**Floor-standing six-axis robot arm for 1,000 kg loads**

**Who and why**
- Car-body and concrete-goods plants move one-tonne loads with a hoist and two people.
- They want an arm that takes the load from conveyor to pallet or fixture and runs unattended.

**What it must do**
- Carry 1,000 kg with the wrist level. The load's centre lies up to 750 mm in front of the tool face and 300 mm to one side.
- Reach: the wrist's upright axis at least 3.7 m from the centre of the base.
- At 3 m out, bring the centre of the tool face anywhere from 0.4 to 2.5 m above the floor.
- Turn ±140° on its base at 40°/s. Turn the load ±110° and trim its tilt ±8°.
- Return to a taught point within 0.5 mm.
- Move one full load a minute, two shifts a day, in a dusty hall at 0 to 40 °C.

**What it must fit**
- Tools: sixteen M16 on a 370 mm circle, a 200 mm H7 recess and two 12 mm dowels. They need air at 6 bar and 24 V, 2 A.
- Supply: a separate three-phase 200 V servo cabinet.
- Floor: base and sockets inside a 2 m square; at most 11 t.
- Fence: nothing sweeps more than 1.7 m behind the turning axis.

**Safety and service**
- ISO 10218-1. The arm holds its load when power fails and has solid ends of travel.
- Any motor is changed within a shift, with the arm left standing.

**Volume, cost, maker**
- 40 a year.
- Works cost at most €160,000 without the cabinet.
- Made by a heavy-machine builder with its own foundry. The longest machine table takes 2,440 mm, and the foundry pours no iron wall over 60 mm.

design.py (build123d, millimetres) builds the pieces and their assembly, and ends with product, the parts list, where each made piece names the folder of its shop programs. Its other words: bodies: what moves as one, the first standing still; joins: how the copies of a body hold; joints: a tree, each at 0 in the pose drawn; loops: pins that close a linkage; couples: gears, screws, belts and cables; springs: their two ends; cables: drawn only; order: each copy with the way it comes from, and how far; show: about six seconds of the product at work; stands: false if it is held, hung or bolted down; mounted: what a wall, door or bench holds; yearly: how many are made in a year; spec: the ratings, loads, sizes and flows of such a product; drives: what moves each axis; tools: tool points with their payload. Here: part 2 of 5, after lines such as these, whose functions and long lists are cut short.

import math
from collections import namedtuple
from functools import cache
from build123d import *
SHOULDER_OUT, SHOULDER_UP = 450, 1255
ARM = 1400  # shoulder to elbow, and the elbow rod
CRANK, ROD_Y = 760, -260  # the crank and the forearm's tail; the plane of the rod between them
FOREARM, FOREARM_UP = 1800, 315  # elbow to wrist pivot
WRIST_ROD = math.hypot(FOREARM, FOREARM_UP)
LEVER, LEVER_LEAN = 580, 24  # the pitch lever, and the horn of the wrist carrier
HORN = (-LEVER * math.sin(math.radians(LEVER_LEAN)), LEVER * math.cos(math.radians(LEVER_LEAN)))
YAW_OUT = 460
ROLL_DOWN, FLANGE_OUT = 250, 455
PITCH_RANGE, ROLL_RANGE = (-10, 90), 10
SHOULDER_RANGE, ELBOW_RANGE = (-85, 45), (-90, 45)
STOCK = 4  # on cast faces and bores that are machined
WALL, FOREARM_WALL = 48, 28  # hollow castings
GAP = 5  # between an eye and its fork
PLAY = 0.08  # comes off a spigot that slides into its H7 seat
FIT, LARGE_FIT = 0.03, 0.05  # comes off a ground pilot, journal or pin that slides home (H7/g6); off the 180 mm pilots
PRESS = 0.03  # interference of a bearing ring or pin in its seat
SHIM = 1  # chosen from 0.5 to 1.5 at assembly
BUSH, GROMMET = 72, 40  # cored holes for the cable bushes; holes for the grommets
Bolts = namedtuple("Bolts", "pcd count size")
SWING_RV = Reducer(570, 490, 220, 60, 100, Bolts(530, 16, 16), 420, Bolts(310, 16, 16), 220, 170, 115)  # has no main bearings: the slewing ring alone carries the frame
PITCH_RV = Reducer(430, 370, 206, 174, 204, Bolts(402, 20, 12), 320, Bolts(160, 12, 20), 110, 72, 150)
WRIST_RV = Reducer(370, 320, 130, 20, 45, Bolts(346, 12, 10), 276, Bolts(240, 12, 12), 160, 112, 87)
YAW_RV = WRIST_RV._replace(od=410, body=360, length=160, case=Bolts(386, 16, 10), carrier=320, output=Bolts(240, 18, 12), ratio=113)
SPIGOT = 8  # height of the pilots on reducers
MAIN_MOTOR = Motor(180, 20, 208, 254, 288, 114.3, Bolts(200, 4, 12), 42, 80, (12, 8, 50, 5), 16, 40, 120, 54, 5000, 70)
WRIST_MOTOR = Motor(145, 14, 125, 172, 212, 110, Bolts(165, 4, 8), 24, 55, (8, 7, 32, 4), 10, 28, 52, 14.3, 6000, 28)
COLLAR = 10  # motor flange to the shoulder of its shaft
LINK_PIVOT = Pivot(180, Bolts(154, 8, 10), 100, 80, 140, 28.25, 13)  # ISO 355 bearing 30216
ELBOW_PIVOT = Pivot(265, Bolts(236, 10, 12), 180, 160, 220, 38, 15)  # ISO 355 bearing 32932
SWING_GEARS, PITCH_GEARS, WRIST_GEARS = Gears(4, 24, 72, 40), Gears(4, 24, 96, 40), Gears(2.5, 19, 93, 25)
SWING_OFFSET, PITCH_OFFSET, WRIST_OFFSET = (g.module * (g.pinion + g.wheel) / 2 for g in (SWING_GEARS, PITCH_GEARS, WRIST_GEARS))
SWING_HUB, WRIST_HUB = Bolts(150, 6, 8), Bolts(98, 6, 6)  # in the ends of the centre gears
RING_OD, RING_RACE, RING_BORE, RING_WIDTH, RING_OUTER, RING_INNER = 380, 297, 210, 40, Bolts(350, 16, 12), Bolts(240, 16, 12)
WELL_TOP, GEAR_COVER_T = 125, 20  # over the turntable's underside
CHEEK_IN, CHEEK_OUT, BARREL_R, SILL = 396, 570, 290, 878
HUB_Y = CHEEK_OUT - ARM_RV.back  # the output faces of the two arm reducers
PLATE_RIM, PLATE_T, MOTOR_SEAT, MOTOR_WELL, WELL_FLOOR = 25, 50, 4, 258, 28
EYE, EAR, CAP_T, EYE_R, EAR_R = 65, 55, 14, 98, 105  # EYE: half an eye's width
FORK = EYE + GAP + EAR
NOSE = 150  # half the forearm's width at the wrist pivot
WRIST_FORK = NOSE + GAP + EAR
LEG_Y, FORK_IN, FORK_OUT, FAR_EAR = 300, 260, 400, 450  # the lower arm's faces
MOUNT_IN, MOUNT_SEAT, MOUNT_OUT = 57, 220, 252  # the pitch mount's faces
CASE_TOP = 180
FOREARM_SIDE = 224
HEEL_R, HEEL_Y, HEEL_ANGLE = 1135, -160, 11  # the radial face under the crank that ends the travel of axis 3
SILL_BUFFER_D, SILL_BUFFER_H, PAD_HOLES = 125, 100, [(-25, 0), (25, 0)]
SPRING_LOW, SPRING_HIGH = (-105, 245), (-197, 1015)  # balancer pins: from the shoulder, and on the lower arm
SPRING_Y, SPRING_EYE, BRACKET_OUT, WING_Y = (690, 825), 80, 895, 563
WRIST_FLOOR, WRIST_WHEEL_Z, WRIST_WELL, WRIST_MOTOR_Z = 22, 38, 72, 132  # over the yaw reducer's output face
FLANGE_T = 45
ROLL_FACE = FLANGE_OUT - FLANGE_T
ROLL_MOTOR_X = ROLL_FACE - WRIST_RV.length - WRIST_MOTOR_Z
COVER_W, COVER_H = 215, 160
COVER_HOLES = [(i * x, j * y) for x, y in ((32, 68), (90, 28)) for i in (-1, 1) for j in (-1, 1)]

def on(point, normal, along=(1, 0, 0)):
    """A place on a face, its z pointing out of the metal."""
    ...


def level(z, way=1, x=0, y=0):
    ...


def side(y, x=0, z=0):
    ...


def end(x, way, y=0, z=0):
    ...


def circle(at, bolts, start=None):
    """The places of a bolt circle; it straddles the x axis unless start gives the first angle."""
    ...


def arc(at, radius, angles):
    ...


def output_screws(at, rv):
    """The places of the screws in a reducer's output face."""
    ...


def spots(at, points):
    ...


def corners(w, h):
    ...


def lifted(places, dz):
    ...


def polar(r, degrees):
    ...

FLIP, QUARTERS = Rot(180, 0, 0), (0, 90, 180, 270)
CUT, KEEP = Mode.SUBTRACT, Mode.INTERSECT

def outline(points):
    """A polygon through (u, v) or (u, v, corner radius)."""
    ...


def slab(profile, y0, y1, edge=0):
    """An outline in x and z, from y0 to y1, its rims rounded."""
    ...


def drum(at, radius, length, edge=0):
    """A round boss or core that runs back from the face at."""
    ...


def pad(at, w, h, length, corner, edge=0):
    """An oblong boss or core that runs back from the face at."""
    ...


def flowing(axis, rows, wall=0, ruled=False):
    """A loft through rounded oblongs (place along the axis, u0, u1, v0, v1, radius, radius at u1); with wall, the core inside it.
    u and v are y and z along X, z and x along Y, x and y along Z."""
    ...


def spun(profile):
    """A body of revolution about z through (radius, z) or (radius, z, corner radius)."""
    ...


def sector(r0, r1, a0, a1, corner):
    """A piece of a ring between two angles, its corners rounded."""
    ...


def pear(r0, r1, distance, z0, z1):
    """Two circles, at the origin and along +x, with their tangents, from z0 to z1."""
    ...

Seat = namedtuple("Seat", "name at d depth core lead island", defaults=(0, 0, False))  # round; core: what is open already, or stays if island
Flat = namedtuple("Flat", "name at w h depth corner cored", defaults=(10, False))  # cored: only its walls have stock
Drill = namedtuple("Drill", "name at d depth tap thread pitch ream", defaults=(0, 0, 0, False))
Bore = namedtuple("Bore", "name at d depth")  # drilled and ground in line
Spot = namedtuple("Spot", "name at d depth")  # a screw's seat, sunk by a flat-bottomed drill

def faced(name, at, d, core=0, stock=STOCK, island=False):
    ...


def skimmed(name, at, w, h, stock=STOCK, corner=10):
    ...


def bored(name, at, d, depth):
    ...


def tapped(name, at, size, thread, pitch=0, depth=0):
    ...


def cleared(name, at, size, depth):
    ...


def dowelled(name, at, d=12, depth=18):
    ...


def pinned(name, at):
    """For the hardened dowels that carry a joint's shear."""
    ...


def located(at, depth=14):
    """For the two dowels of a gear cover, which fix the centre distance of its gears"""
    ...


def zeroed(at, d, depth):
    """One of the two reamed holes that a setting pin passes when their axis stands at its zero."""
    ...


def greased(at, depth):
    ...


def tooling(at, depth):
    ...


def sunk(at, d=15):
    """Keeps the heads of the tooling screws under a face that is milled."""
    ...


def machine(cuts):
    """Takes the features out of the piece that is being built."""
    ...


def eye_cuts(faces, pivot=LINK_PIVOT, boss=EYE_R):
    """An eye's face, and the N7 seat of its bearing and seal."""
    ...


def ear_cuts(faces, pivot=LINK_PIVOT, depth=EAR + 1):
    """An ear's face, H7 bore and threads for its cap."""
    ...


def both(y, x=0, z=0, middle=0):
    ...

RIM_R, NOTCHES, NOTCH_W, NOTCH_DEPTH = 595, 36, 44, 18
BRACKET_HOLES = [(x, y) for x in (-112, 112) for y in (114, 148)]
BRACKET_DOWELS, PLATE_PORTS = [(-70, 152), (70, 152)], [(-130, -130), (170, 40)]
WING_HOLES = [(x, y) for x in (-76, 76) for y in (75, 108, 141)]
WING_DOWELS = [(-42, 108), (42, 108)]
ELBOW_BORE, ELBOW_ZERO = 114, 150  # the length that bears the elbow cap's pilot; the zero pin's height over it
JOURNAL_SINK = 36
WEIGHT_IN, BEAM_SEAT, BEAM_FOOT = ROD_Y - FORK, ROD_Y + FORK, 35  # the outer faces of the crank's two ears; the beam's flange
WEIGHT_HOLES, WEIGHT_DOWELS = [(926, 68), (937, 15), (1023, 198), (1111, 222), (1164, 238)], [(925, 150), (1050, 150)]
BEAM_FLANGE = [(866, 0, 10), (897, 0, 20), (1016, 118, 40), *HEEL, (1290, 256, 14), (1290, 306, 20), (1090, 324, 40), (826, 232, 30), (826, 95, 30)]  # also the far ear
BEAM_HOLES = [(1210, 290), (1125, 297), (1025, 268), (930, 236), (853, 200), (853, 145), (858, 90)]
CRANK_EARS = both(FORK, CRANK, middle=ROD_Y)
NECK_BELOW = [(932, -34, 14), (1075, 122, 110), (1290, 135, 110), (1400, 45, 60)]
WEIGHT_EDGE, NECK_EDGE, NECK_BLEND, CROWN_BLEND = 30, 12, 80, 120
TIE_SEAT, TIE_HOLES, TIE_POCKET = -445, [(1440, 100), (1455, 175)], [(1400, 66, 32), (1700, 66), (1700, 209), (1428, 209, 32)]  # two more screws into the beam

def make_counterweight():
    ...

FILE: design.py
def gear_case_room():
    """Cast into the far weight's crown: the pitch gear case dips in when the arm folds onto its stop"""
    return drum(side(CASE_Y + CASE_TOP + 2 * GEAR_COVER_T, *polar(ARM, FOLDED - OVERRUN)), CASE_R + GAP, CASE_TOP, NECK_EDGE)


@cache
def make_far_counterweight():
    with BuildPart() as part:
        add(make_counterweight())
        mirror(about=Plane.XZ, mode=Mode.REPLACE)
        add(gear_case_room(), mode=CUT)
    return part.part


BEAM_PROFILE = [(876, 184, 50), (902, -34, 14), *NECK_BELOW, (1512, 45, 50), (1570, 236, 30), (1120, 273, 200)]  # that of the weights' necks
BEAM_ROOM = [(0, 0), (RIM_R + 15, 0), (RIM_R + 15, 455, 20), (525, 455), (512, 549), (380, 549), (300, 600), (0, 600)]  # round the swing axis: base, turntable and frame
BEAM_WINDOW = [(800, -500), (1385, -500), (1385, 235, 70), (1135, 235, 70), (1135, BEAM_SEAT + 10), (800, BEAM_SEAT + 10)]  # for the crank's fork and the turntable's dog
OVERRUN, FOLDED = 2.5, 25  # degrees kept free beyond the ends of axis 3; the least angle between crank and rod
BEAM_FACES = [skimmed("crank seat", [side(BEAM_SEAT, 1058, 162) * Rot(0, 0, 90)], 336, 470), skimmed("near weight seat", [side(WEIGHT_IN, 1475, 147) * Rot(0, 0, 90)], 225, 210),
              skimmed("far weight seat", [side(-WEIGHT_IN, 1220, 125) * Rot(0, 0, 90)], 304, 710)]
BEAM_EYES = [level(246, 1, 1460, y) for y in (-120, 90, 300)] + [level(268, 1, 1200, 300)]
BEAM_CUTS = [
    *BEAM_FACES,
    cleared("screw holes", [side(BEAM_SEAT, *p) for p in BEAM_HOLES], 20, BEAM_FOOT),
    tapped("weight screws", [side(-WEIGHT_IN, *p) for p in WEIGHT_HOLES + TIE_HOLES] + [side(WEIGHT_IN, *p) for p in TIE_HOLES], 20, 34),
    dowelled("weight dowels", [side(-WEIGHT_IN, *p) for p in WEIGHT_DOWELS]),
    tapped("lifting holes", BEAM_EYES, 20, 34),
    tooling(BEAM_EYES, 220),  # they stay as the lifting holes' drains
]


@cache
def beam_casting():
    """Runs flush from one weight's neck to the other's, round the back of the crank's fork, so that both ears carry them"""
    with BuildPart() as part:
        add(slab(BEAM_PROFILE, WEIGHT_IN - STOCK, STOCK - WEIGHT_IN))
        extrude(Plane.XY.offset(-100) * outline(BEAM_WINDOW), 500, dir=(0, 0, 1), mode=CUT)
        add(Rot(0, -ELBOW_RANGE[1] - OVERRUN, 0) * Pos(SHOULDER_OUT, 0, -SHOULDER_UP) * spun(BEAM_ROOM), mode=CUT)
        add(Rot(0, -HEEL_ANGLE, 0) * drum(level(0, x=HEEL_R, y=HEEL_Y), 0.7 * SILL_BUFFER_D, 300, 10), mode=CUT)  # the sill buffer
        add(Pos(CRANK, ROD_Y) * Rot(0, OVERRUN - FOLDED, 0) * pad(end(ARM, 1, z=130), 84, 400, ARM, 14), mode=CUT)  # the rod
        add(pad(side(10 - WEIGHT_IN, 920, -44), 120, 40, 12, 2), mode=CUT)  # the toe stands back from the seat
        add(slab(BEAM_FLANGE, BEAM_SEAT - STOCK, BEAM_SEAT + BEAM_FOOT))
    return part.part


@cache
def make_weight_beam():
    with BuildPart() as part:
        add(beam_casting())
        machine(BEAM_CUTS)
    return part.part


# ================================================================ rods: origin in one eye, z along the rod
def rod_cuts(length):
    return [*eye_cuts(both(EYE) + both(EYE, z=length)), tooling([side(80, z=z) for z in (150, 260, length - 260, length - 150)], 160)]


ELBOW_ROD_CUTS = [*rod_cuts(ARM), tapped("guard screws", [side(-30, x, ARM - 102) for x in (-52, 52)], 8, 14)]


def rod_eyes(length):
    for z in (0, length):
        add(drum(side(EYE + STOCK, z=z), EYE_R, 2 * (EYE + STOCK), 6))
        add(drum(side(80, z=z), LINK_PIVOT.od / 2 - 7, 160), mode=CUT)


@cache
def elbow_rod_casting():
    with BuildPart() as part:
        half = [(92, 0), (66, 230, 600), (66, ARM - 230, 600), (92, ARM)]
        add(slab(half + [(-x, *rest) for x, *rest in half[::-1]], -30, 30, 8))
        for face in both(60, z=ARM / 2):
            add(pad(face, 88, ARM - 340, 46, 40, 12), mode=CUT)  # I-section
        rod_eyes(ARM)
    return part.part


@cache
def make_elbow_rod():
    with BuildPart() as part:
        add(elbow_rod_casting())
        machine(ELBOW_ROD_CUTS)
    return part.part


@cache
def wrist_rod_casting():
    with BuildPart() as part:
        half = [(92, 20), (27, 250, 700), (27, WRIST_ROD - 250, 700), (92, WRIST_ROD - 20)]
        add(slab(half + [(-x, *rest) for x, *rest in half[::-1]], -36, 36, 8))
        add([pad(side(40, z=z), 56, 95, 80, 12, 3) for z in (135, WRIST_ROD - 135)])  # clamping pads
        rod_eyes(WRIST_ROD)
    return part.part


@cache
def make_wrist_rod():
    with BuildPart() as part:
        add(wrist_rod_casting())
        machine(rod_cuts(WRIST_ROD))
    return part.part


# ================================================================ forearm and tail: origin on the elbow, the wrist toward -x
FOREARM_ROWS = [  # x, sides, bottom, top, radius
    (-1915, -146, 146, 232, 335, 30), (-1800, -146, 146, 150, 345, 35), (-1650, -148, 148, 78, 338, 35), (-1480, -156, 156, 38, 333, 35), (-1250, -172, 172, 32, 333, 35), (-950, -196, 196, 32, 333, 35),
    (-650, -224, 224, 28, 333, 35), (-400, -246, 246, 20, 333, 35), (-160, -254, 254, 4, 333, 35)]
FOREARM_TOP = 330
FOREARM_COVERS = both(148, -1505, 184) + both(226, -365, 188)
TAIL_X, TAIL_Z, TAIL_W, TAIL_H, TAIL_GRIP = 515, 110, 210, 192, 60  # the face that the tail butts on
TAIL_FACE = (ROD_Y - TAIL_W / 2, ROD_Y + TAIL_W / 2, TAIL_Z - TAIL_H / 2, TAIL_Z + TAIL_H / 2, 22)
ROOT_NECK = (445, *TAIL_FACE[:2], 22, 226, 22)
ROOT_ROWS = [(90, -218, TAIL_FACE[1], 28, 322, 22), (160, -224, TAIL_FACE[1], 28, 304, 22), (240, -248, TAIL_FACE[1], 28, 282, 22), (380, -342, TAIL_FACE[1], 26, 243, 22), ROOT_NECK]
ROOT_POCKET = [(170, -170, -130, 82, 250, 16), (260, -204, -130, 82, 224, 16), (380, -286, -130, 78, 192, 16), (452, -315, -130, 72, 174, 16)]
TAIL_AT = end(TAIL_X, 1, ROD_Y, TAIL_Z)
# Nine M20 of class 12.9 press the joint with 1700 kN, 47 MPa; the rod's greatest pull, 34 kN m about it, takes 29 MPa off its top edge.
TAIL_HOLES, TAIL_DOWELS = [(46 * i, 55 * j) for i in (-1, 0, 1) for j in (-1, 0, 1)], [(-86, 0), (86, 0)]
TOP_LUG = [(-960, 325), (-872, 378, 25), (-790, 378, 25), (-702, 325)]
TOP_RAIL, RAIL_Y = [(-170, 320), (-170, 392, 14), (365, 424, 20), (385, 320)], -186
RAIL_BOSSES = [side(RAIL_Y - 3, x, z) for x, z in ((-165, 390), (352, 408))]
SLOT = FORK + CAP_T + 14  # half the gap that the lever swings in
ELBOW_STOP_AT = side(-FOREARM_SIDE)
ELBOW_STOP_HOLES, ELBOW_STOP_SUNK, ELBOW_STOP_DOWEL = [polar(196, a) for a in (165, 150, 135, 120)], [(-16, 196), (-10, 246)], (-40, 221)
TOP_BUSH, SIDE_BUSH = level(330, x=-470, y=-150), side(220, -650, 240)
TRAY_HOLES = [(x, -205) for x in (-130, 170)]
MOUNT_BOLTS = Bolts(356, 12, 16)
WASHER_H = 10  # spherical washers, on seats that no cutter reaches
PITCH_ZERO = (-10, -115)  # from the wrist pivot
NOSE_BOSSES = both(NOSE + 2, PITCH_ZERO[0] - FOREARM, PITCH_ZERO[1] + FOREARM_UP)
LEVER_RESTS = [Rot(0, pitch - LEVER_LEAN, 0) * end(way * 122, -way, z=445) for pitch, way in zip(PITCH_RANGE, (-1, 1))]  # the two ends of the lever's slot
PITCH_BUFFERS = [p for rest in LEVER_RESTS for p in spots(rest, [(-92, 0), (92, 0)])]
ROOT_JOINT = skimmed("tail seat", [TAIL_AT], TAIL_W + 6, TAIL_H + 6)
FOREARM_CUTS = [
    *eye_cuts(both(NOSE, -FOREARM, FOREARM_UP)),
    *eye_cuts([side(GAP - FORK_IN)], ELBOW_PIVOT, 148),
    faced("mount face", [side(MOUNT_SEAT)], 404, 260, 38),
    bored("mount bore", [side(MOUNT_SEAT)], 300, 32),
    tapped("mount screws", circle(side(MOUNT_SEAT), MOUNT_BOLTS), 16, 30),
    skimmed("cover seats", FOREARM_COVERS, COVER_W + 4, COVER_H + 4, 2 * STOCK, 77),
    tapped("cover screws", [p for c in FOREARM_COVERS for p in spots(c, COVER_HOLES)], 6, 12),
    ROOT_JOINT,
    tapped("tail screws", spots(TAIL_AT, TAIL_HOLES), 20, 45),
    dowelled("tail dowels", spots(TAIL_AT, TAIL_DOWELS)),
    tapped("rail screws", RAIL_BOSSES, 10, 23, depth=27),
    tapped("stop screws", spots(ELBOW_STOP_AT, ELBOW_STOP_HOLES + ELBOW_STOP_SUNK), 16, 22),
    pinned("stop dowel", spots(ELBOW_STOP_AT, [ELBOW_STOP_DOWEL])),
    tapped("tray screws", spots(level(FOREARM_TOP), TRAY_HOLES), 6, 14),
    zeroed(NOSE_BOSSES, 20, 20),
    zeroed([side(GAP - FORK_IN, z=ELBOW_ZERO)], 16, 25),
    tapped("buffer studs", PITCH_BUFFERS, 10, 18),
    tapped("cable clip screws", circle(side(-FOREARM_SIDE, 422, 300), Bolts(28, 3, 5), 90), 5, 10),
    tooling([side(300, x, z) for x, z in ((-1660, 230), (-1300, 90), (-570, 240), (300, 300), (20, 374), (-212, -62), (-250, -30))], 600),
]


@cache
def forearm_core():
    with BuildPart() as core:
        add(flowing("X", FOREARM_ROWS, FOREARM_WALL))
        for cover in FOREARM_COVERS:
            add(pad(cover * Pos(0, 0, 40), COVER_W + 130, COVER_H + 50, 62, 95), mode=CUT)
        for face in both(200, -FOREARM, FOREARM_UP):
            add(drum(face, EYE_R - 2, 122), mode=CUT)
        add([side(-SLOT) * spun([(0, 0), (250, 0), (430, 75), (430, 150), (0, 150)]), drum(side(300), 224, 260)], mode=CUT)  # the cheeks run out into the walls
        add(slab([(-428, 340), (-410, 268, 20), (-300, 245), (-300, 340)], -300, 300), mode=CUT)  # cross beam
        add(pad(end(-2000, -1, z=250), 400, 400, 112, 20), mode=CUT)
        add(slab([(-380, 90), (-380, 50), (-250, 2, 60), (-195, -50, 8), (-195, 90)], 92, 170))
    return core.part


@cache
def forearm_casting():
    with BuildPart() as part:
        add(flowing("X", FOREARM_ROWS))
        add(drum(side(-300), 262, 80), mode=CUT)  # the side steps in round the elbow stop
        add(slab([(-290, 22), (485, 22, 40), (485, 372, 50), (380, 372, 30), (340, FOREARM_TOP, 30), (-290, FOREARM_TOP)], -FOREARM_SIDE, FOREARM_SIDE, 10))
        add([flowing("X", ROOT_ROWS), flowing("X", [ROOT_NECK, (TAIL_X + STOCK, *TAIL_FACE)], ruled=True)])  # the side swells into the tail
        add([slab(TOP_LUG, -172, -140, 8), slab(TOP_RAIL, RAIL_Y, -SLOT - 1, 12)] + [drum(boss, 19, 35, 3) for boss in RAIL_BOSSES])
        add(drum(side(NOSE + STOCK, -FOREARM, FOREARM_UP), EYE_R, 2 * (NOSE + STOCK), 6))
        add([drum(boss, 22, 28, 3) for boss in NOSE_BOSSES] + [drum(side(GAP - FORK_IN, z=ELBOW_ZERO), 16, 40)])
        add(slab([(-470, 45), (-260, -30, 200), (-130, -222, 205), (190, -222, 205), (240, 45)], MOUNT_IN + 10, MOUNT_SEAT + 2, 14))  # far cheek
        add(drum(side(GAP - FORK_IN - STOCK), 148, 115, 6))  # near cheek
        add(slab([(-225, 40), (-225, 0), (-165, 0, 60), (-130, -65), (85, -118), (200, 23, 170), (310, 23), (310, 40)], 1 - FOREARM_SIDE, -SLOT))  # gussets
        add([forearm_core(), flowing("X", ROOT_POCKET, ruled=True)], mode=CUT)
        add(slab([(-226, -260), (226, -260), (226, 400), (-226, 400)], -SLOT, MOUNT_IN + 11), mode=CUT)  # room for the pitch reducer
        front, rear = ([(at.position.X, at.position.Z) for at in spots(rest, [(0, v) for v in span])] for rest, span in zip(LEVER_RESTS, ((120, -250), (-195, 75))))
        add(slab([*front, (-120, 222, 200), (150, 222, 200), (222, 40, 20), (222, -50), *rear, (520, 400)], -SLOT, SLOT), mode=CUT)  # and for the lever
        add(side(MOUNT_SEAT) * spun([(0, 50), (198, 50), (198, STOCK), (146, STOCK), (146, -30), (160, -30), (160, -180), (0, -180)]), mode=CUT)
        add(drum(side(-300), ELBOW_PIVOT.od / 2 - 7, 104), mode=CUT)
        add([drum(face, LINK_PIVOT.od / 2 - 7, 100) for face in both(200, -FOREARM, FOREARM_UP)], mode=CUT)
        add(slab([(-1990, 262), (-1690, 262, 20), (-1640, 445), (-1990, 445)], -45, 45, 18), mode=CUT)  # the harness leaves by the nose
        add(drum(TOP_BUSH * Pos(0, 0, 20), BUSH / 2, 75), mode=CUT)  # and comes in on top
        add(drum(SIDE_BUSH * Pos(0, 0, 30), BUSH / 2, 100), mode=CUT)  # to the pitch motor
        for cover in FOREARM_COVERS:
            loft([Plane(cover).offset(STOCK) * outline([(*p, 74) for p in corners(COVER_W, COVER_H)]),
                  Plane(cover).offset(STOCK + 30) * outline([(*p, 98) for p in corners(COVER_W + 130, COVER_H + 50)])], mode=CUT)
            add(pad(cover * Pos(0, 0, 10), COVER_W - 50, COVER_H - 50, 60, 54), mode=CUT)
    return part.part


@cache
def make_forearm():
    with BuildPart() as part:
        add(forearm_casting())
        machine(FOREARM_CUTS)
    return part.part


TAIL_ROWS = [(TAIL_X - STOCK, *TAIL_FACE), (585, -376, -150, 2, 190, 22), (650, -381, -139, -18, 158, 22), (CRANK, -381, -139, -90, 98, 22)]
TAIL_SEAT, TAIL_HEADS = TAIL_AT * FLIP, spots(TAIL_AT * Pos(0, 0, TAIL_GRIP), TAIL_HOLES)
TAIL_JOINT = skimmed("seat", [TAIL_SEAT], TAIL_W + 6, TAIL_H + 6)
TAIL_CUTS = [
    *ear_cuts(CRANK_EARS),
    TAIL_JOINT,
    Spot("screw seats", lifted(TAIL_HEADS, STOCK + 1), 33, STOCK + 1),
    cleared("joint screws", spots(TAIL_SEAT, TAIL_HOLES), 20, TAIL_GRIP),
    dowelled("joint dowels", spots(TAIL_SEAT, TAIL_DOWELS)),
    tooling([side(-400, x, z) for x, z in ((545, TAIL_Z - 28), (545, TAIL_Z + 28), (640, 40), (665, 105))], 300),
    tooling(spots(TAIL_AT * Pos(0, 0, TAIL_GRIP + 10), corners(46, 80)), TAIL_GRIP + 20),
]


@cache
def tail_casting():
    """Bolted on from inside its fork, since the whole forearm is longer than the table"""
    with BuildPart() as part:
        add(flowing("X", TAIL_ROWS, ruled=True))
        add(drum(side(ROD_Y - FORK - STOCK, CRANK), EAR_R, 2 * (FORK + STOCK), 6))
        floor = TAIL_X + TAIL_GRIP + STOCK
        add(slab([(floor, -200), (floor, 250), (1000, 250), (1000, -200)], ROD_Y - EYE - GAP, ROD_Y + EYE + GAP, 7), mode=CUT)  # the rod's slot
        add(drum(side(-400, CRANK), LINK_PIVOT.pilot / 2 - STOCK, 300), mode=CUT)
    return part.part


@cache
def make_forearm_tail():
    with BuildPart() as part:
        add(tail_casting())
        machine(TAIL_CUTS)
    return part.part


# ================================================================ pitch drive
MOUNT_T, MOUNT_FLOOR = MOUNT_OUT - MOUNT_IN, 35
PITCH_DOWELS = Bolts(220, 4, 20)  # spring pins, which give to the scatter of their holes; they shear at 61 kN m, and the peak of axis 4 is 27
INPUT_SEAL, INPUT_SEAL_Z = (55, 80, 8), 22  # ISO 6194; it keeps the reducer's grease out of the mount
MOUNT_CUTS = [  # z runs from the reducer's output face toward the far side
    faced("reducer face", [level(0, -1)], 272, 60),
    pinned("reducer dowels", circle(level(0, -1), PITCH_DOWELS)),
    Seat("reducer pilot", [level(0, -1)], PITCH_RV.spigot, SPIGOT + 1, 60, 1),
    Seat("seal seat", [level(SPIGOT + 1, -1)], INPUT_SEAL[1], INPUT_SEAL_Z - SPIGOT - 1, 60, 1),
    Seat("spigot and flange", [level(MOUNT_SEAT - MOUNT_IN - 26, -1)], 404, 26, 300 - PLAY, island=True),
    faced("outer face", [level(MOUNT_T)], 404, 180),
    bored("sleeve pilot", [level(MOUNT_T)], RING_BORE, SPIGOT + 1),
    Seat("counterbores", circle(level(MOUNT_T), MOUNT_BOLTS), 26, 17),
    cleared("flange screws", circle(level(MOUNT_T - 17), MOUNT_BOLTS), 16, 16),
    cleared("reducer screws", circle(level(0, -1), PITCH_RV.output), 20, MOUNT_FLOOR + STOCK),
    Spot("screw seats", circle(level(MOUNT_FLOOR + STOCK + 1), PITCH_RV.output), 32, STOCK + 1),
    tapped("sleeve screws", circle(level(MOUNT_T), RING_INNER), 12, 26),
    tooling(arc(level(MOUNT_T + 10), 178, QUARTERS), 60),
    sunk(arc(level(MOUNT_T), 178, QUARTERS) + arc(level(MOUNT_SEAT - MOUNT_IN, -1), 178, QUARTERS)),
]


@cache
def pitch_mount_casting():
    with BuildPart() as part:
        seat = MOUNT_SEAT - MOUNT_IN
        add(spun([(34, -STOCK), (132, -STOCK), (132, seat - 55), (146, seat - 24), (154, seat - 22), (154, seat - STOCK), (198, seat - STOCK),
                  (198, MOUNT_T + STOCK), (101, MOUNT_T + STOCK), (101, MOUNT_FLOOR + STOCK, 4), (34, MOUNT_FLOOR + STOCK)]))
    return part.part


@cache
def make_pitch_mount():
    with BuildPart() as part:
        add(pitch_mount_casting())
        machine(MOUNT_CUTS)
    return part.part


LEVER_FACE = MOUNT_IN - PITCH_RV.front
LEVER_CUTS = [
    faced("reducer face", [side(LEVER_FACE)], 434, PITCH_RV.body - 20),
    bored("reducer seat", [side(LEVER_FACE)], PITCH_RV.body, 42),
    tapped("reducer screws", circle(side(LEVER_FACE), PITCH_RV.case), 12, 27),
    *ear_cuts(both(FORK, z=LEVER)),
    tooling([side(150, x, z) for x, z in ((-45, 410), (45, 410), polar(200, 216), polar(200, 324))], 300),
    sunk([side(LEVER_FACE, *polar(200, a)) for a in (216, 324)]),
]


@cache
def lever_casting():
    with BuildPart() as part:
        add(drum(side(LEVER_FACE - STOCK), 215, 144, 8))
        add(flowing("Z", [(130, -150, 150, -114, 18, 18), (240, -98, 98, -114, 40, 18), (310, -98, 98, -123, 123, 18), (LEVER, -98, 98, -123, 123, 18)], ruled=True))
        add(drum(side(FORK + STOCK, z=LEVER), EAR_R, 2 * (FORK + STOCK), 6))
        add(pad(end(200, 1, z=545), 2 * (EYE + GAP), 420, 400, 25), mode=CUT)
        extrude(Plane.YZ * outline([(-74, 222, 18), (-12, 222, 18), (66, 292, 8), (-78, 292, 18)]), 200, both=True, mode=CUT)
        seat = PITCH_RV.body / 2
        add(side(LEVER_FACE) * spun([(0, 10), (seat - STOCK, 10), (seat - STOCK, -40), (seat + 3, -40), (seat + 3, -200), (0, -200)]), mode=CUT)
        add(drum(side(150, z=LEVER), LINK_PIVOT.pilot / 2 - STOCK, 300), mode=CUT)
    return part.part


@cache
def make_pitch_lever():
    with BuildPart() as part:
        add(lever_casting())
        machine(LEVER_CUTS)
    return part.part


CASE_R, CASE_LOBE, CASE_FLOOR, CASE_BEARING_Z = 238, 160, 20, 80
CASE_HOLES = [polar(CASE_R - 12, a) for a in (80, 120, 160, 200, 240, 280)] + [(PITCH_OFFSET + x, y) for x, y in (polar(CASE_LOBE - 12, a) for a in (-70, -22, 22, 70))]
CASE_DOWELS = [polar(CASE_R - 12, a) for a in (92, 252)]
CASE_PLUGS = [level(70, -1, x, y) for x, y in ((320, -70), (320, 70), (-142, -142), (-142, 142))]  # tooling holes, then vents and drains
GEAR_CASE_CUTS = [  # z runs from the ring bearing toward the far side, x toward the motor
    Seat("spigot and face", [level(-SPIGOT - 1, -1)], 290, SPIGOT + 1, RING_BORE - PLAY, island=True),
    skimmed("cover joint", [level(CASE_TOP, x=81)], 670, 505),
    Seat("bearing seat", [level(CASE_BEARING_Z + 28)], 90 - PRESS, 28, 76, 1),  # ISO 15 bearing 3210
    cleared("sleeve screws", circle(level(0, -1), RING_INNER), 12, CASE_FLOOR),
    tapped("cover screws", spots(level(CASE_TOP), CASE_HOLES), 8, 18),
    located(spots(level(CASE_TOP), CASE_DOWELS)),
    greased(CASE_PLUGS, 20),
    tooling([at * Pos(0, 0, -30) * FLIP for at in CASE_PLUGS], 50),
]


@cache
def gear_case_casting():
    with BuildPart() as part:
        add(pear(CASE_R, CASE_LOBE, PITCH_OFFSET, 70, CASE_TOP + STOCK))
        fillet(part.faces().sort_by(Axis.Z)[0].edges(), 14)
        add(pear(CASE_R - 24, CASE_LOBE - 24, PITCH_OFFSET, 86, 200), mode=CUT)
        add(spun([(0, -SPIGOT), (109, -SPIGOT), (109, -STOCK), (140, -STOCK), (142, 16), (186, 16, 8), (186, 86), (66, 86), (64, CASE_BEARING_Z + 28), (0, CASE_BEARING_Z + 28)]))
        add(spun([(68, 90), (72, CASE_FLOOR, 10), (134, CASE_FLOOR), (140, 36), (168, 36, 8), (168, 90)]), mode=CUT)
        add(drum(level(120), 39, 140), mode=CUT)
    return part.part


@cache
def make_pitch_gear_case():
    with BuildPart() as part:
        add(gear_case_casting())
        machine(GEAR_CASE_CUTS)
    return part.part


# ================================================================ wrist carrier: origin on the wrist pivot
YAW_AT = on((-YAW_OUT, 0, 0), (0, 0, 1), (-1, 0, 0))  # x toward the yaw motor
YAW_CASE_R, YAW_CASE_T, YAW_CASE_SPIGOT, YAW_CASE_BOLTS = 244, 26, 380, Bolts(412, 20, 10)
YAW_CASE_SEAT = YAW_AT * level(YAW_CASE_T, -1)
YAW_CASE_DOWEL = (-YAW_CASE_BOLTS.pcd / 2, 0)
YAW_RIM, YAW_LOBE = 162, 48
HORN_PROFILE = [(-690, 8), (-690, 52), (-470, 98, 220), (-368, 310, 400), (-333, HORN[1]), (-139, HORN[1]), (-125, 215, 320), (45, 80), (0, -90), (-140, -25, 80), (-240, 8, 60)]
HORN_WINDOW = [(-262, 290, 30), (-315, 120, 42), (-165, 120, 42), (-205, 290, 30)]
STRIKER, STRIKER_L = [(-277, 0, 6), (-333, 77, 3), (-333, -77, 3)], 100  # its two flanks meet the yaw housing's buffer pads
NOSE_SWEEP = 149  # room for the forearm's nose
WRIST_BOX_AT, WRIST_BOX_HOLES = level(54, x=-212), corners(70, 176)
CARRIER_TOOLING = arc(YAW_CASE_SEAT, YAW_CASE_BOLTS.pcd / 2, (0, 18, 36, 162, -18, -36, -162))
CARRIER_CUTS = [
    tapped("terminal box screws", spots(WRIST_BOX_AT, WRIST_BOX_HOLES), 6, 12),
    *ear_cuts(both(WRIST_FORK)),
    *ear_cuts(both(FORK, *HORN)),
    faced("gear case seat", [YAW_CASE_SEAT], 2 * YAW_CASE_R + 4, YAW_CASE_SPIGOT - 20),
    bored("gear case pilot", [YAW_CASE_SEAT], YAW_CASE_SPIGOT, SPIGOT + 3),
    tapped("gear case screws", circle(YAW_CASE_SEAT, YAW_CASE_BOLTS), 10, 20, depth=23),
    dowelled("gear case dowel", spots(YAW_CASE_SEAT, [YAW_CASE_DOWEL]), 8, 14),
    zeroed([side(WRIST_FORK - 15, *PITCH_ZERO)], 20, EAR - 14),
    tooling([side(300, x, z) for x, z in ((-290, 350), (-180, 350), (-110, 130), (-380, 130))], 600),
    tooling(lifted(CARRIER_TOOLING, 10), 90),
    sunk(CARRIER_TOOLING),
]


@cache
def carrier_casting():
    with BuildPart() as part:
        lean, plate = Pos(0, 212, 0) * Rot(9.5, 0, 0), slab(HORN_PROFILE, -44, 0, 12)
        add([lean * plate, (lean * (plate - slab(HORN_WINDOW, -50, 10))).mirror(Plane.XZ)])
        add(Pos(-YAW_OUT, 0) * pear(228, 330, 500, -200, 700), mode=KEEP)
        add(YAW_AT * spun([(0, 10), (224, 10), (224, 53, 12), (0, 53)]))
        add(pad(side(WRIST_FORK + STOCK), 1600, 1600, 2 * (WRIST_FORK + STOCK), 10), mode=KEEP)  # flats to lie on
        add(pad(level(54, x=-290), 290, 390, 48, 30, 8))
        add(pad(YAW_AT * level(30, x=-291), 84, 156, 70, 10))  # root of the striker
        extrude(Plane(YAW_AT) * outline(STRIKER), STRIKER_L, dir=(0, 0, -1))
        add([drum(side(100), NOSE_SWEEP, 200), drum(side(NOSE + GAP - 1), EYE_R + 8, 2 * (NOSE + GAP - 1))], mode=CUT)
        add(drum(side(WRIST_FORK - 15, *PITCH_ZERO), 26, EAR - 15, 3))  # lug for the zero pin
        for face in both(WRIST_FORK + STOCK) + both(FORK + STOCK, *HORN):
            add(drum(face, EAR_R - 5, EAR + STOCK, 4))
            add(face * spun([(0, 0), (EAR_R - 7, 0), (EAR_R + 35, 20), (0, 20)]), mode=CUT)
        pilot = YAW_CASE_SPIGOT / 2 - STOCK
        add(YAW_CASE_SEAT * spun([(0, 80), (YAW_CASE_R + 4, 80), (YAW_CASE_R + 4, STOCK), (pilot, STOCK), (pilot, -SPIGOT - 4), (0, -SPIGOT - 4)]), mode=CUT)
        add(YAW_AT * pear(YAW_RIM + 4, YAW_LOBE + 4, WRIST_OFFSET, YAW_CASE_T + SPIGOT + 3, WRIST_WELL + 100), mode=CUT)  # room for the gear well and its cover
        add([drum(side(300, *p), LINK_PIVOT.pilot / 2 - STOCK, 600) for p in ((0, 0), HORN)], mode=CUT)
    return part.part


@cache
def make_wrist_carrier():
    with BuildPart() as part:
        add(carrier_casting())
        machine(CARRIER_CUTS)
    return part.part


YAW_WELL_HOLES = [polar(149, a) for a in (45, 80, 150, -45, -80, -150)]
YAW_WELL_DOWELS = [polar(149, a) for a in (62, -125)]
YAW_ZERO, YAW_CASE_GRIP = 235, 13
YAW_CASE_CUTS = [
    faced("reducer face", [level(0, -1)], 290, 140),
    Seat("counterbores", circle(level(0, -1), YAW_CASE_BOLTS), 18, YAW_CASE_T - YAW_CASE_GRIP),
    skimmed("well rim", [level(WRIST_WELL, x=13)], 374, 348),
    Seat("spigot and flange", [level(YAW_CASE_T + SPIGOT + 1)], 2 * YAW_CASE_R + 4, SPIGOT + 1, YAW_CASE_SPIGOT - 2 * PLAY, island=True),
    faced("well floor", [level(WRIST_FLOOR)], 268, 140),
    Seat("room for the pinion's screw", [level(WRIST_FLOOR + STOCK + 1, x=WRIST_OFFSET)], 40, STOCK + 5),
    bored("reducer pilot", [level(0, -1)], WRIST_RV.spigot, WRIST_FLOOR + STOCK + 1),
    cleared("reducer screws", output_screws(level(0, -1), YAW_RV), 12, WRIST_FLOOR),
    cleared("carrier screws", circle(level(YAW_CASE_T), YAW_CASE_BOLTS), 10, YAW_CASE_GRIP),
    dowelled("carrier dowel", spots(level(YAW_CASE_T), [YAW_CASE_DOWEL]), 8, 14),
    tapped("cover screws", spots(level(WRIST_WELL), YAW_WELL_HOLES), 8, 18),
    located(spots(level(WRIST_WELL), YAW_WELL_DOWELS)),
    zeroed([level(YAW_CASE_T, x=YAW_ZERO)], 10, YAW_CASE_T),
    tooling(arc(level(45), 176, (50, 100, 155, -50, -100, -155)), 50),
]

@cache
def yaw_case_casting():
    """The carrier's foot as a casting of its own, since no spindle gets between the horns"""
    with BuildPart() as part:
        top, spigot = YAW_CASE_T + STOCK, YAW_CASE_SPIGOT / 2 + STOCK
        add(spun([(0, -STOCK), (141, -STOCK), (143, 2), (YAW_CASE_R, 2, 4), (YAW_CASE_R, top), (spigot, top), (spigot, YAW_CASE_T + SPIGOT), (0, YAW_CASE_T + SPIGOT)]))
        add(pear(YAW_RIM, YAW_LOBE, WRIST_OFFSET, top, WRIST_WELL + STOCK))
        add(pear(136, 33, WRIST_OFFSET, WRIST_FLOOR + STOCK, 100), mode=CUT)  # gear well
        add(drum(level(40), WRIST_RV.spigot / 2 - STOCK, 60), mode=CUT)
    return part.part


@cache
def make_yaw_gear_case():
    with BuildPart() as part:
        add(yaw_case_casting())
        machine(YAW_CASE_CUTS)
    return part.part


YAW_COVER_T, PEDESTAL = 14, WRIST_MOTOR_Z - WRIST_WELL
TUBE_BOLTS, YAW_PORTS = Bolts(100, 6, 5), [(10, 105), (10, -105)]
GUIDE_AT, GUIDE_HOLES = level(YAW_COVER_T, x=-84), [(0, -20), (0, 20)]
YAW_COVER_CUTS = [
    skimmed("joint face", [level(0, -1, x=25)], 410, 350),
    skimmed("motor face", [level(PEDESTAL, x=WRIST_OFFSET)], 174, 174),
    bored("motor pilot", [level(PEDESTAL, x=WRIST_OFFSET)], WRIST_MOTOR.spigot, 8),
    faced("tube seat", [level(YAW_COVER_T)], 120, 60),
    bored("tube bore", [level(YAW_COVER_T)], 75, YAW_COVER_T + 1),
    cleared("cover screws", spots(level(YAW_COVER_T), YAW_WELL_HOLES), 8, YAW_COVER_T),
    tapped("motor screws", circle(level(PEDESTAL, x=WRIST_OFFSET), WRIST_MOTOR.bolts), 8, 14),
    tapped("tube screws", circle(level(YAW_COVER_T), TUBE_BOLTS), 5, 8),
    greased(spots(level(YAW_COVER_T), YAW_PORTS), 16),
    located([level(0, -1, *p) for p in YAW_WELL_DOWELS], YAW_COVER_T + 1),
    tapped("cable guide screws", spots(GUIDE_AT, GUIDE_HOLES), 6, YAW_COVER_T + 3),
    tooling(arc(level(30), 149, (100, 168, -100, -168)), 40),
    sunk(arc(level(0, -1), 149, (100, 168, -100, -168))),
]


@cache
def yaw_cover_casting():
    with BuildPart() as part:
        add(pear(YAW_RIM, 62, WRIST_OFFSET, -STOCK, YAW_COVER_T))
        add(drum(level(YAW_COVER_T + STOCK), 58, 10))
        add(pad(level(PEDESTAL - 10, x=WRIST_OFFSET), 122, 122, PEDESTAL - 10 + STOCK, 30))
        add(pad(level(PEDESTAL + STOCK, x=WRIST_OFFSET), 148, 148, 20 + STOCK, 12))
        add(level(0, x=WRIST_OFFSET) * spun([(0, -10), (36, -10), (36, 40), (51, 50), (51, 70), (0, 70)]), mode=CUT)
        add(drum(level(30), 33.5, 50), mode=CUT)
    return part.part


@cache
def make_yaw_gear_cover():
    with BuildPart() as part:
        add(yaw_cover_casting())
        machine(YAW_COVER_CUTS)
    return part.part


# ================================================================ yaw housing: origin on axis 5, in the yaw reducer's output face
YAW_TOP = -WRIST_RV.back
YAW_ROWS = [(-330, -198, 198, -448, -52, 190), (-220, -200, 200, -402, -50, 130), (-100, -202, 202, -300, -50, 70), (0, -202, 202, -228, -50, 45), (70, -185, 185, -192, -50, 35)]
ROLL_AT = on((-ROLL_FACE, 0, -ROLL_DOWN), (-1, 0, 0), (0, 0, -1))  # x toward the roll motor
ROLL_SEAT = ROLL_AT * Pos(0, 0, -WRIST_RV.back)
ROLL_MOTOR_AT = end(-ROLL_MOTOR_X, 1, z=-ROLL_DOWN - WRIST_OFFSET)
ROLL_WALL = 205  # from the roll reducer's output face to the rear wall of its gear room
YAW_LID_AT = side(208, -108, -196)
YAW_LID_BOLTS = Bolts(116, 4, 6)
LID_GROMMET, TOOL_PORTS, BULKHEAD = (20, 0), [(-18, -24), (-18, 24)], 16  # in the lid: the roll motor's leads, and air and power for the tool on M16x1.5
CABLE_ROOM_X = -168  # the wall between the roll gears and the cables
YAW_POCKET = [(45, -80), (150, -92), (150, -140), (105, -140), (45, -106)]  # lightens the wall between the two reducers
YAW_PADS = both(210, -205, -92)
ROLL_DOG_R, ROLL_DOG_HALF, ROLL_DOG_T = 210, 29, 35
ROLL_LUG = ROLL_DOG_HALF + 4.6 + ROLL_RANGE  # the angle at which the dog's buffer meets a lug
ROLL_ZERO = polar(212, 25)
CHIN_BOSS = side(-152, -303, -398)
ROLL_PORTS = [side(203, -300, z - ROLL_DOWN) for z in (-35, 35)]
YAW_TOOLING = arc(level(YAW_TOP), 193, (0, 45, 67.5, 90, -45, -67.5, -90)) + arc(ROLL_SEAT, 184, (30, 38, 66, -30, -38, -66))  # all in solid wall, outside the O-rings
YAW_HOUSING_CUTS = [
    faced("yaw reducer face", [level(YAW_TOP)], YAW_RV.od + 4, YAW_RV.body - 20),
    bored("yaw reducer seat", [level(YAW_TOP)], YAW_RV.body, 27),
    tapped("yaw reducer screws", circle(level(YAW_TOP), YAW_RV.case), 10, 22),
    faced("roll reducer face", [ROLL_SEAT], WRIST_RV.od + 6, WRIST_RV.body - 20),
    bored("roll reducer seat", [ROLL_SEAT], WRIST_RV.body, 27),
    tapped("roll reducer screws", circle(ROLL_SEAT, WRIST_RV.case), 10, 22),
    Seat("tube seal seat", [ROLL_AT * Pos(0, 0, -ROLL_WALL)], 95, 11, 80),
    skimmed("motor face", [ROLL_MOTOR_AT], 152, 152),
    bored("motor pilot", [ROLL_MOTOR_AT], WRIST_MOTOR.spigot, 8),
    tapped("motor screws", circle(ROLL_MOTOR_AT, WRIST_MOTOR.bolts), 8, 14),
    tapped("lid screws", circle(YAW_LID_AT, YAW_LID_BOLTS), 6, 12),
    tapped("buffer screws", [p for f in YAW_PADS for p in spots(f, [(-25, 0), (25, 0)])], 6, 12),
    greased(ROLL_PORTS, 48),
    zeroed([level(-50, x=-YAW_ZERO), ROLL_SEAT * Pos(*ROLL_ZERO)], 10, 22),
    tapped("cable clip screw", [CHIN_BOSS], 10, 14),
    tooling(lifted(YAW_TOOLING, 10), 600),
    sunk(YAW_TOOLING, 18),
]


@cache
def yaw_housing_casting():
    with BuildPart() as part:
        add(flowing("X", YAW_ROWS))
        add(spun([(0, -186), (205, -186, 30), (205, YAW_TOP + STOCK), (0, YAW_TOP + STOCK)]))
        add([drum(ROLL_SEAT * Pos(0, 0, -1), 200, 45, 3), drum(ROLL_SEAT * Pos(0, 0, STOCK), 186, 10), drum(ROLL_SEAT * Pos(*ROLL_ZERO), 18, 20)])
        for a0, a1 in ((ROLL_LUG, ROLL_LUG + 13), (-ROLL_LUG - 13, -ROLL_LUG)):
            extrude(Plane(ROLL_AT).offset(-3) * sector(190, 228, a0, a1, 4), 90, dir=(1, 0, 0))  # the end stops of axis 6
        add(pad(ROLL_MOTOR_AT * Pos(0, 0, -1), 158, 158, 205, 18, 6))  # chin
        add(drum(YAW_LID_AT, 68, 70))
        add([pad(f, 100, 76, 90, 10) for f in YAW_PADS] + [drum(port, 14, 25, 2) for port in ROLL_PORTS] + [drum(CHIN_BOSS, 12, 42, 2)])
        add(pad(ROLL_MOTOR_AT * Pos(0, -20, 299), 200, 230, 300, 20), mode=CUT)  # the motor's pocket
        add(pad(ROLL_MOTOR_AT * Pos(0, 0, STOCK), 148, 148, 10, 12))
        seat = YAW_RV.body / 2
        add(level(YAW_TOP) * spun([(0, 10), (seat - STOCK, 10), (seat - STOCK, -25), (seat + 3, -25), (seat + 3, -125, 10), (0, -125)]), mode=CUT)
        add(flowing("X", YAW_ROWS, 36) & slab([(CABLE_ROOM_X, -60), (CABLE_ROOM_X, -276), (40, -276), (40, -60)], -200, 200), mode=CUT)  # cable room
        for way in (-1, 1):
            extrude(Plane.YZ.offset(-244) * outline([(way * y, z) for y, z in YAW_POCKET]), 84, dir=(1, 0, 0), mode=CUT)
        seat, wall = WRIST_RV.body / 2, WRIST_RV.back - ROLL_WALL
        add(ROLL_SEAT * spun([(0, 10), (seat - STOCK, 10), (seat - STOCK, -25), (seat + 3, -25), (seat + 3, -95), (128, -115), (128, wall, 6), (40, wall), (40, wall - 21), (0, wall - 21)]), mode=CUT)
        add(ROLL_MOTOR_AT * spun([(0, 10), (51, 10), (51, -12), (36, -22), (36, -135), (0, -135)]), mode=CUT)
        add(drum(YAW_LID_AT * Pos(0, 0, 5), 45, 90), mode=CUT)
    return part.part


@cache
def make_yaw_housing():
    with BuildPart() as part:
        add(yaw_housing_casting())
        machine(YAW_HOUSING_CUTS)
    return part.part


# ================================================================ balancer brackets: z runs outward from the face that they are bolted to
PIN_D, PIN_BOLTS, LUG_R, LUG_IN, BRACKET_FOOT = 50, Bolts(78, 6, 6), 58, 622, 36
PIN_COVER_D, PIN_COVER_BOLTS = 84, Bolts(68, 4, 5)


def clevis_cuts(pin, face_y, way, holes, dowels, foot, drains):
    out = BRACKET_OUT - face_y
    slots = [on((pin[0], pin[1] + way * (LUG_R + 1), y - face_y), (0, way, 0)) for y in SPRING_Y]
    return [skimmed("foot", [level(0, -1, *foot[:2])], *foot[2:]), faced("pin face", [level(out, 1, *pin)], 2 * LUG_R - 8), Bore("pin bore", [level(out, 1, *pin)], PIN_D, BRACKET_OUT - LUG_IN + 1),
            tapped("pin screws", circle(level(out, 1, *pin), PIN_BOLTS), 6, 12), cleared("foot screws", [level(0, -1, *p) for p in holes], 16, BRACKET_FOOT),
            pinned("foot dowels", [level(0, -1, *p) for p in dowels]), Flat("slots", slots, 280, SPRING_EYE + 2, 2 * LUG_R - 5, cored=True),
            tapped("cover screws", circle(level(LUG_IN - face_y, -1, *pin), PIN_COVER_BOLTS), 5, 11), tooling([slot * Pos(x, 0, 5 - 2 * LUG_R) for slot in slots for x in drains], 100 if way < 0 else 30)]


def clevis_slots(pin, face_y, way):
    """The two slots for the balancers' eyes, open toward way."""
    for y in SPRING_Y:
        add(pad(end(300, 1, pin[1] + way * 44, y - face_y), 200, SPRING_EYE + 2 - 2 * STOCK, 600, 6), mode=CUT)


def lower_bracket_cuts(way):
    holes = [(way * x, y) for x, y in ((15, 110), (15, 152), (-85, 110), (-38, 152))]
    return [*clevis_cuts((-way * SPRING_LOW[0], SPRING_LOW[1]), CHEEK_OUT + PLATE_T, 1, BRACKET_HOLES, BRACKET_DOWELS, (0, 142, 300, 120), (30 * way, -95 * way)),
            tooling(spots(level(BRACKET_FOOT), holes), 45), sunk([level(0, -1, *p) for p in holes])]


@cache
def lower_bracket_casting(way):
    (x, y), face_y = SPRING_LOW, CHEEK_OUT + PLATE_T
    with BuildPart() as part:
        lugs = outline([(x - LUG_R, 168, 10), (x + 130, 168, 10), (x + 130, 195, 10), (x + 45, y + LUG_R, LUG_R - 2), (x - LUG_R, y + LUG_R, LUG_R - 2)])
        extrude(Plane.XY.offset(LUG_IN - face_y) * lugs, BRACKET_OUT - LUG_IN - 1, dir=(0, 0, 1))
        add(drum(level(BRACKET_OUT - face_y + STOCK, 1, x, y), LUG_R - 6, 20))
        add(pad(level(BRACKET_FOOT, y=142), 270, 90, BRACKET_FOOT + STOCK, 14))
        extrude(Plane.YZ.offset(-88) * outline([(100, 10), (100, 175, 30), (172, 250), (172, 10)]), 56, dir=(1, 0, 0))  # gusset
        clevis_slots(SPRING_LOW, face_y, 1)
    return part.part if way < 0 else part.part.mirror(Plane.YZ)


@cache
def make_near_lower_bracket():
    with BuildPart() as part:
        add(lower_bracket_casting(-1))
        machine(lower_bracket_cuts(-1))
    return part.part


@cache
def make_far_lower_bracket():
    with BuildPart() as part:
        add(make_near_lower_bracket())
        mirror(about=Plane.YZ, mode=Mode.REPLACE)
    return part.part


UPPER_BRACKET_CUTS = clevis_cuts((0, 0), WING_Y, -1, WING_HOLES, WING_DOWELS, (0, 108, 225, 135), (-36, 36))


@cache
def upper_bracket_casting():
    with BuildPart() as part:
        out = BRACKET_OUT - WING_Y
        extrude(Plane.XY.offset(10) * outline([(-LUG_R, -LUG_R, LUG_R - 2), (LUG_R, -LUG_R, LUG_R - 2), (LUG_R, 160, 25), (-LUG_R, 160, 25)]), out - 11, dir=(0, 0, 1))
        extrude(Plane.YZ * outline([(-70, LUG_IN - WING_Y), (58, LUG_IN - WING_Y, 12), (58, 0), (156, 0), (128, out - 70, 40), (50, out + 10), (-70, out + 10)]), 100, both=True, mode=KEEP)
        add(drum(level(out + STOCK), LUG_R - 6, 20))
        add(pad(level(BRACKET_FOOT, y=108), 196, 106, BRACKET_FOOT + STOCK, 14))
        clevis_slots((0, 0), WING_Y, -1)
        add(pad(side(170, z=150), 44, 190, 85, 20), mode=CUT)
    return part.part


@cache
def make_upper_bracket():
    with BuildPart() as part:
        add(upper_bracket_casting())
        machine(UPPER_BRACKET_CUTS)
    return part.part


# ================================================================ turned pieces: (radius, z) with z rising
Turned = namedtuple("Turned", "outside bore", defaults=(0,))


def turned(shape):
    (_, z0), (_, z1), r = shape.outside[0], shape.outside[-1], shape.bore / 2
    return spun(shape.outside + ([(r + 1, z1), (r, z1 - 1), (r, z0 + 1), (r + 1, z0)] if r else [(0, z1), (0, z0)]))


def stub(pivot, ear):
    """A flanged stub axle: its pilot fills the ear and runs in the seal, its journal slides into the bearing's cone (g6), and the shim under its flange sets the preload."""
    cap, pilot, journal = pivot.cap / 2, (pivot.pilot - (FIT if pivot == LINK_PIVOT else LARGE_FIT)) / 2, (pivot.bore - FIT) / 2
    shoulder = -(SHIM + ear + GAP + pivot.seal + 2)
    tip = shoulder - round(pivot.width - 2)
    return Turned([(journal - 1, tip), (journal, tip + 1), (journal, shoulder), (pilot - 1, shoulder), (pilot, shoulder + 2), (pilot, 0), (cap, 0), (cap, CAP_T - 2), (cap - 2, CAP_T)])


JACKING = (0, 180)


def stub_cuts(pivot):
    return [cleared("screw holes", circle(level(CAP_T), pivot.bolts), pivot.bolts.size, CAP_T), tapped("jacking holes", arc(level(CAP_T), pivot.bolts.pcd / 2, JACKING), 10, CAP_T + 3)]


PIVOT_CAP = stub(LINK_PIVOT, EAR)
ELBOW_CAP = stub(ELBOW_PIVOT, FORK_OUT - FORK_IN)
JOURNAL = stub(ELBOW_PIVOT, HUB_Y - JOURNAL_SINK - LEG_Y - GAP)
DISH, CAP_SINK = 4, 7  # the sunk middle of a cap, and the counterbores of its screws
PIVOT_CAP_CUTS = [*stub_cuts(LINK_PIVOT), Seat("dish", [level(CAP_T)], LINK_PIVOT.pilot - 10, DISH), Spot("counterbores", circle(level(CAP_T), LINK_PIVOT.bolts), 18, CAP_SINK),
                  greased([level(CAP_T - DISH)], CAP_T - PIVOT_CAP.outside[0][1])]
ELBOW_CAP_CUTS = [*stub_cuts(ELBOW_PIVOT), Seat("dish", [level(CAP_T)], ELBOW_PIVOT.pilot - 20, DISH), Spot("counterbores", circle(level(CAP_T), ELBOW_PIVOT.bolts), 20, CAP_SINK),
                  greased([level(CAP_T - DISH)], 106), Drill("grease way", [level(ELBOW_CAP.outside[0][1], -1)], 9, 106)]


@cache
def make_pivot_cap():
    with BuildPart() as part:
        add(turned(PIVOT_CAP))
        machine(PIVOT_CAP_CUTS)
    return part.part


@cache
def make_elbow_cap():
    with BuildPart() as part:
        add(turned(ELBOW_CAP))
        machine(ELBOW_CAP_CUTS)
    return part.part


@cache
def make_crank_journal():
    with BuildPart() as part:
        add(turned(JOURNAL))
        machine(stub_cuts(ELBOW_PIVOT))
    return part.part


PIN_R, PIN_HEAD = (PIN_D - PLAY / 2) / 2, 10
PIN = Turned([(PIN_R - 1, LUG_IN - BRACKET_OUT + 1), (PIN_R, LUG_IN - BRACKET_OUT + 3), (PIN_R, 0), (49, 0), (49, PIN_HEAD - 1), (48, PIN_HEAD)])
PIN_CUTS = [cleared("screw holes", circle(level(PIN_HEAD), PIN_BOLTS), 6, PIN_HEAD)]


@cache
def make_balancer_pin():
    with BuildPart() as part:
        add(turned(PIN))
        machine(PIN_CUTS)
    return part.part


SLEEVE_L, SLEEVE_R, SLEEVE_PILOT = FAR_EAR - MOUNT_OUT, 137, (RING_BORE - PLAY) / 2
SLEEVE = Turned([(SLEEVE_PILOT - 1, -SPIGOT), (SLEEVE_PILOT, 1 - SPIGOT), (SLEEVE_PILOT, 0), (SLEEVE_R, 0), (SLEEVE_R, SLEEVE_L), (SLEEVE_PILOT, SLEEVE_L),
                 (SLEEVE_PILOT, SLEEVE_L + SPIGOT - 1), (SLEEVE_PILOT - 1, SLEEVE_L + SPIGOT)], 184)
SLEEVE_CUTS = [cleared("screw holes", circle(level(0, -1), RING_INNER) + circle(level(SLEEVE_L), RING_INNER), 12, SLEEVE_L / 2)]


@cache
def make_elbow_sleeve():
    with BuildPart() as part:
        add(turned(SLEEVE))
        machine(SLEEVE_CUTS)
    return part.part


def cable_tube(d, bore, length, flange):
    r = (d - PLAY) / 2
    return Turned([(r - 1, -length), (r, 3 - length), (r, 0), (flange / 2, 0), (flange / 2, TUBE_FLANGE - 1), (flange / 2 - 1, TUBE_FLANGE)], bore)


TUBE_FLANGE, SWING_TUBE_BOLTS, RECESS = 6, Bolts(140, 4, 6), 14
SWING_TUBE = cable_tube(115, 103, WELL_TOP + GEAR_COVER_T + SWING_RV.length + 2, 156)
YAW_TUBE = cable_tube(75, 66, WRIST_WELL + YAW_COVER_T + YAW_RV.length + 2, 114)
ROLL_TUBE = cable_tube(75, 66, FLANGE_T - RECESS + ROLL_WALL + 16, 114)  # lines the hollow reducer
SWING_TUBE_CUTS = [cleared("screw holes", circle(level(TUBE_FLANGE), SWING_TUBE_BOLTS), 6, TUBE_FLANGE)]
WRIST_TUBE_CUTS = [cleared("screw holes", circle(level(TUBE_FLANGE), TUBE_BOLTS), 5, TUBE_FLANGE)]


@cache
def make_swing_cable_tube():
    with BuildPart() as part:
        add(turned(SWING_TUBE))
        machine(SWING_TUBE_CUTS)
    return part.part


@cache
def make_yaw_cable_tube():
    with BuildPart() as part:
        add(turned(YAW_TUBE))
        machine(WRIST_TUBE_CUTS)
    return part.part


@cache
def make_roll_cable_tube():
    with BuildPart() as part:
        add(turned(ROLL_TUBE))
        machine(WRIST_TUBE_CUTS)
    return part.part


CASE_Y = FAR_EAR + RING_WIDTH
PITCH_INPUT_Y, PITCH_WHEEL_Y = MOUNT_IN + SPIGOT, CASE_Y + 113
SHAFT_R, SHAFT_SEAT, SHAFT_END = (MAIN_MOTOR.shaft - PLAY / 4) / 2, (50 + PRESS / 2) / 2, PITCH_WHEEL_Y + PITCH_GEARS.width - 0.2
SHAFT_TRACK, TRACK_END = INPUT_SEAL[0] / 2, PITCH_INPUT_Y + 22
PITCH_SHAFT = Turned([(SHAFT_R - 1, PITCH_INPUT_Y - 70), (SHAFT_R, PITCH_INPUT_Y - 69), (SHAFT_R, PITCH_INPUT_Y), (SHAFT_TRACK - 1.5, PITCH_INPUT_Y), (SHAFT_TRACK, PITCH_INPUT_Y + 4),
                      (SHAFT_TRACK, TRACK_END), (29, TRACK_END), (29, CASE_Y + CASE_BEARING_Z), (SHAFT_SEAT, CASE_Y + CASE_BEARING_Z),
                      (SHAFT_SEAT, PITCH_WHEEL_Y - 0.5), (24.5, PITCH_WHEEL_Y), (SHAFT_R, PITCH_WHEEL_Y), (SHAFT_R, SHAFT_END - 1), (SHAFT_R - 1, SHAFT_END)])
SHAFT_KEYS = [(PITCH_INPUT_Y - 35, 50), (PITCH_WHEEL_Y + 20, 32)]  # middle and length, DIN 6885 A 12 x 8
PITCH_SHAFT_CUTS = [*[Flat("keyway", [on((21, 0, z), (1, 0, 0), (0, 0, 1))], length + 0.2, 12, 5, 5.99) for z, length in SHAFT_KEYS], tapped("end screw", [level(SHAFT_END)], 16, 30)]


@cache
def make_pitch_shaft():
    with BuildPart() as part:
        add(turned(PITCH_SHAFT))
        machine(PITCH_SHAFT_CUTS)
    return part.part


# ================================================================ spur gears
BACKLASH = 0.12


def tip_radius(module, count):
    return module * (count + 2) / 2


def teeth(module, count):
    """Involute teeth of 20 degrees, the first on +x."""
    pitch, angle = module * count / 2, math.radians(20)
    base, tip, root = pitch * math.cos(angle), pitch + module, pitch - 1.23 * module
    gap = (math.pi * module / 2 + BACKLASH) / 2 - (pitch - root) * math.tan(angle)

    def involute(r):
        a = math.acos(base / r)
        return r, math.degrees((math.pi * module / 2 - BACKLASH) / (2 * pitch) + math.tan(angle) - angle - math.tan(a) + a)

    def root_fillet(u):
        return math.hypot(root, u), 180 / count - math.degrees((gap - u) / pitch + math.atan(u / root))

    flank = [root_fillet(u * module) for u in (0, 0.6, 1.3, 2.2, 3.2)]
    flank += [involute(flank[-1][0] + (tip - flank[-1][0]) * t) for t in (0.2, 0.45, 0.7, 1)]
    (_, foot), (_, crest), step, edges = flank[0], flank[-1], 360 / count, []
    for a in (k * step for k in range(count)):
        edges += [Edge.make_spline([Vector(polar(r, a + way * half)) for r, half in flank]) for way in (-1, 1)]
        edges.append(Edge.make_three_point_arc(polar(tip, a - crest), polar(tip, a), polar(tip, a + crest)))
        edges.append(Edge.make_three_point_arc(polar(root, a + foot), polar(root, a + step / 2), polar(root, a + step - foot)))
    return Face(Wire(edges))


def keyway_top(motor):
    return motor.shaft / 2 + motor.key[1] - motor.key[3] + 0.3  # DIN 6885


def hub_keyway(motor, z0, z1):
    with Locations((0, 0, z0)):
        Box(keyway_top(motor), motor.key[0], z1 - z0, align=(Align.MIN, Align.CENTER, Align.MIN), mode=CUT)


MAIN_PINION_L, WRIST_PINION_L = 80, WRIST_MOTOR_Z - COLLAR - WRIST_WHEEL_Z + 3


def pinion_blank(gears, motor, length):
    hub, tip, z = motor.shaft * 0.75 + 1, tip_radius(gears.module, gears.pinion), length - gears.width - 6
    return Turned([(hub - 1, 0), (hub, 1), (hub, z), (tip, z), (tip, length)], motor.shaft)


def pinion(gears, motor, length):
    with BuildPart() as part:
        blank = pinion_blank(gears, motor, length)
        z = blank.outside[2][1]
        add(spun([(0, 0), *blank.outside[:3], (0, z)]))
        extrude(Pos(0, 0, z) * teeth(gears.module, gears.pinion), length - z, dir=(0, 0, 1))
        add(chamfered_bore(motor.shaft, length), mode=CUT)
        hub_keyway(motor, 0, length)
    return part.part


def chamfered_bore(d, length):
    return spun([(0, 0), (d / 2 + 1, 0), (d / 2, 1), (d / 2, length - 1), (d / 2 + 1, length), (0, length)])


@cache
def make_main_pinion():
    """On the swing motor and on the pitch motor."""
    return pinion(SWING_GEARS, MAIN_MOTOR, MAIN_PINION_L)


@cache
def make_wrist_pinion():
    return pinion(WRIST_GEARS, WRIST_MOTOR, WRIST_PINION_L)


END_PLUG_T = 3


def end_plug(motor, length):
    """Its flange holds the pinion, and its body fills the bore to 0.2 off the shaft's end."""
    r, depth = motor.shaft / 2 - 0.2, length + COLLAR - motor.shaft_length - 0.2
    return Turned([(r - 1, -depth), (r, 1 - depth), (r, 0), (0.6 * motor.shaft, 0), (0.6 * motor.shaft, END_PLUG_T - 0.5), (0.6 * motor.shaft - 0.5, END_PLUG_T)])


def end_plug_cuts(motor, length):
    return [cleared("screw hole", [level(END_PLUG_T)], motor.end_screw, END_PLUG_T + length + COLLAR - motor.shaft_length)]


@cache
def make_main_end_plug():
    with BuildPart() as part:
        add(turned(end_plug(MAIN_MOTOR, MAIN_PINION_L)))
        machine(end_plug_cuts(MAIN_MOTOR, MAIN_PINION_L))
    return part.part


@cache
def make_wrist_end_plug():
    with BuildPart() as part:
        add(turned(end_plug(WRIST_MOTOR, WRIST_PINION_L)))
        machine(end_plug_cuts(WRIST_MOTOR, WRIST_PINION_L))
    return part.part


SWING_WHEEL_BORE, WRIST_WHEEL_BORE = 128, 85
SWING_WHEEL_CUTS = [cleared("screw holes", circle(level(SWING_GEARS.width), SWING_HUB), SWING_HUB.size, SWING_GEARS.width)]
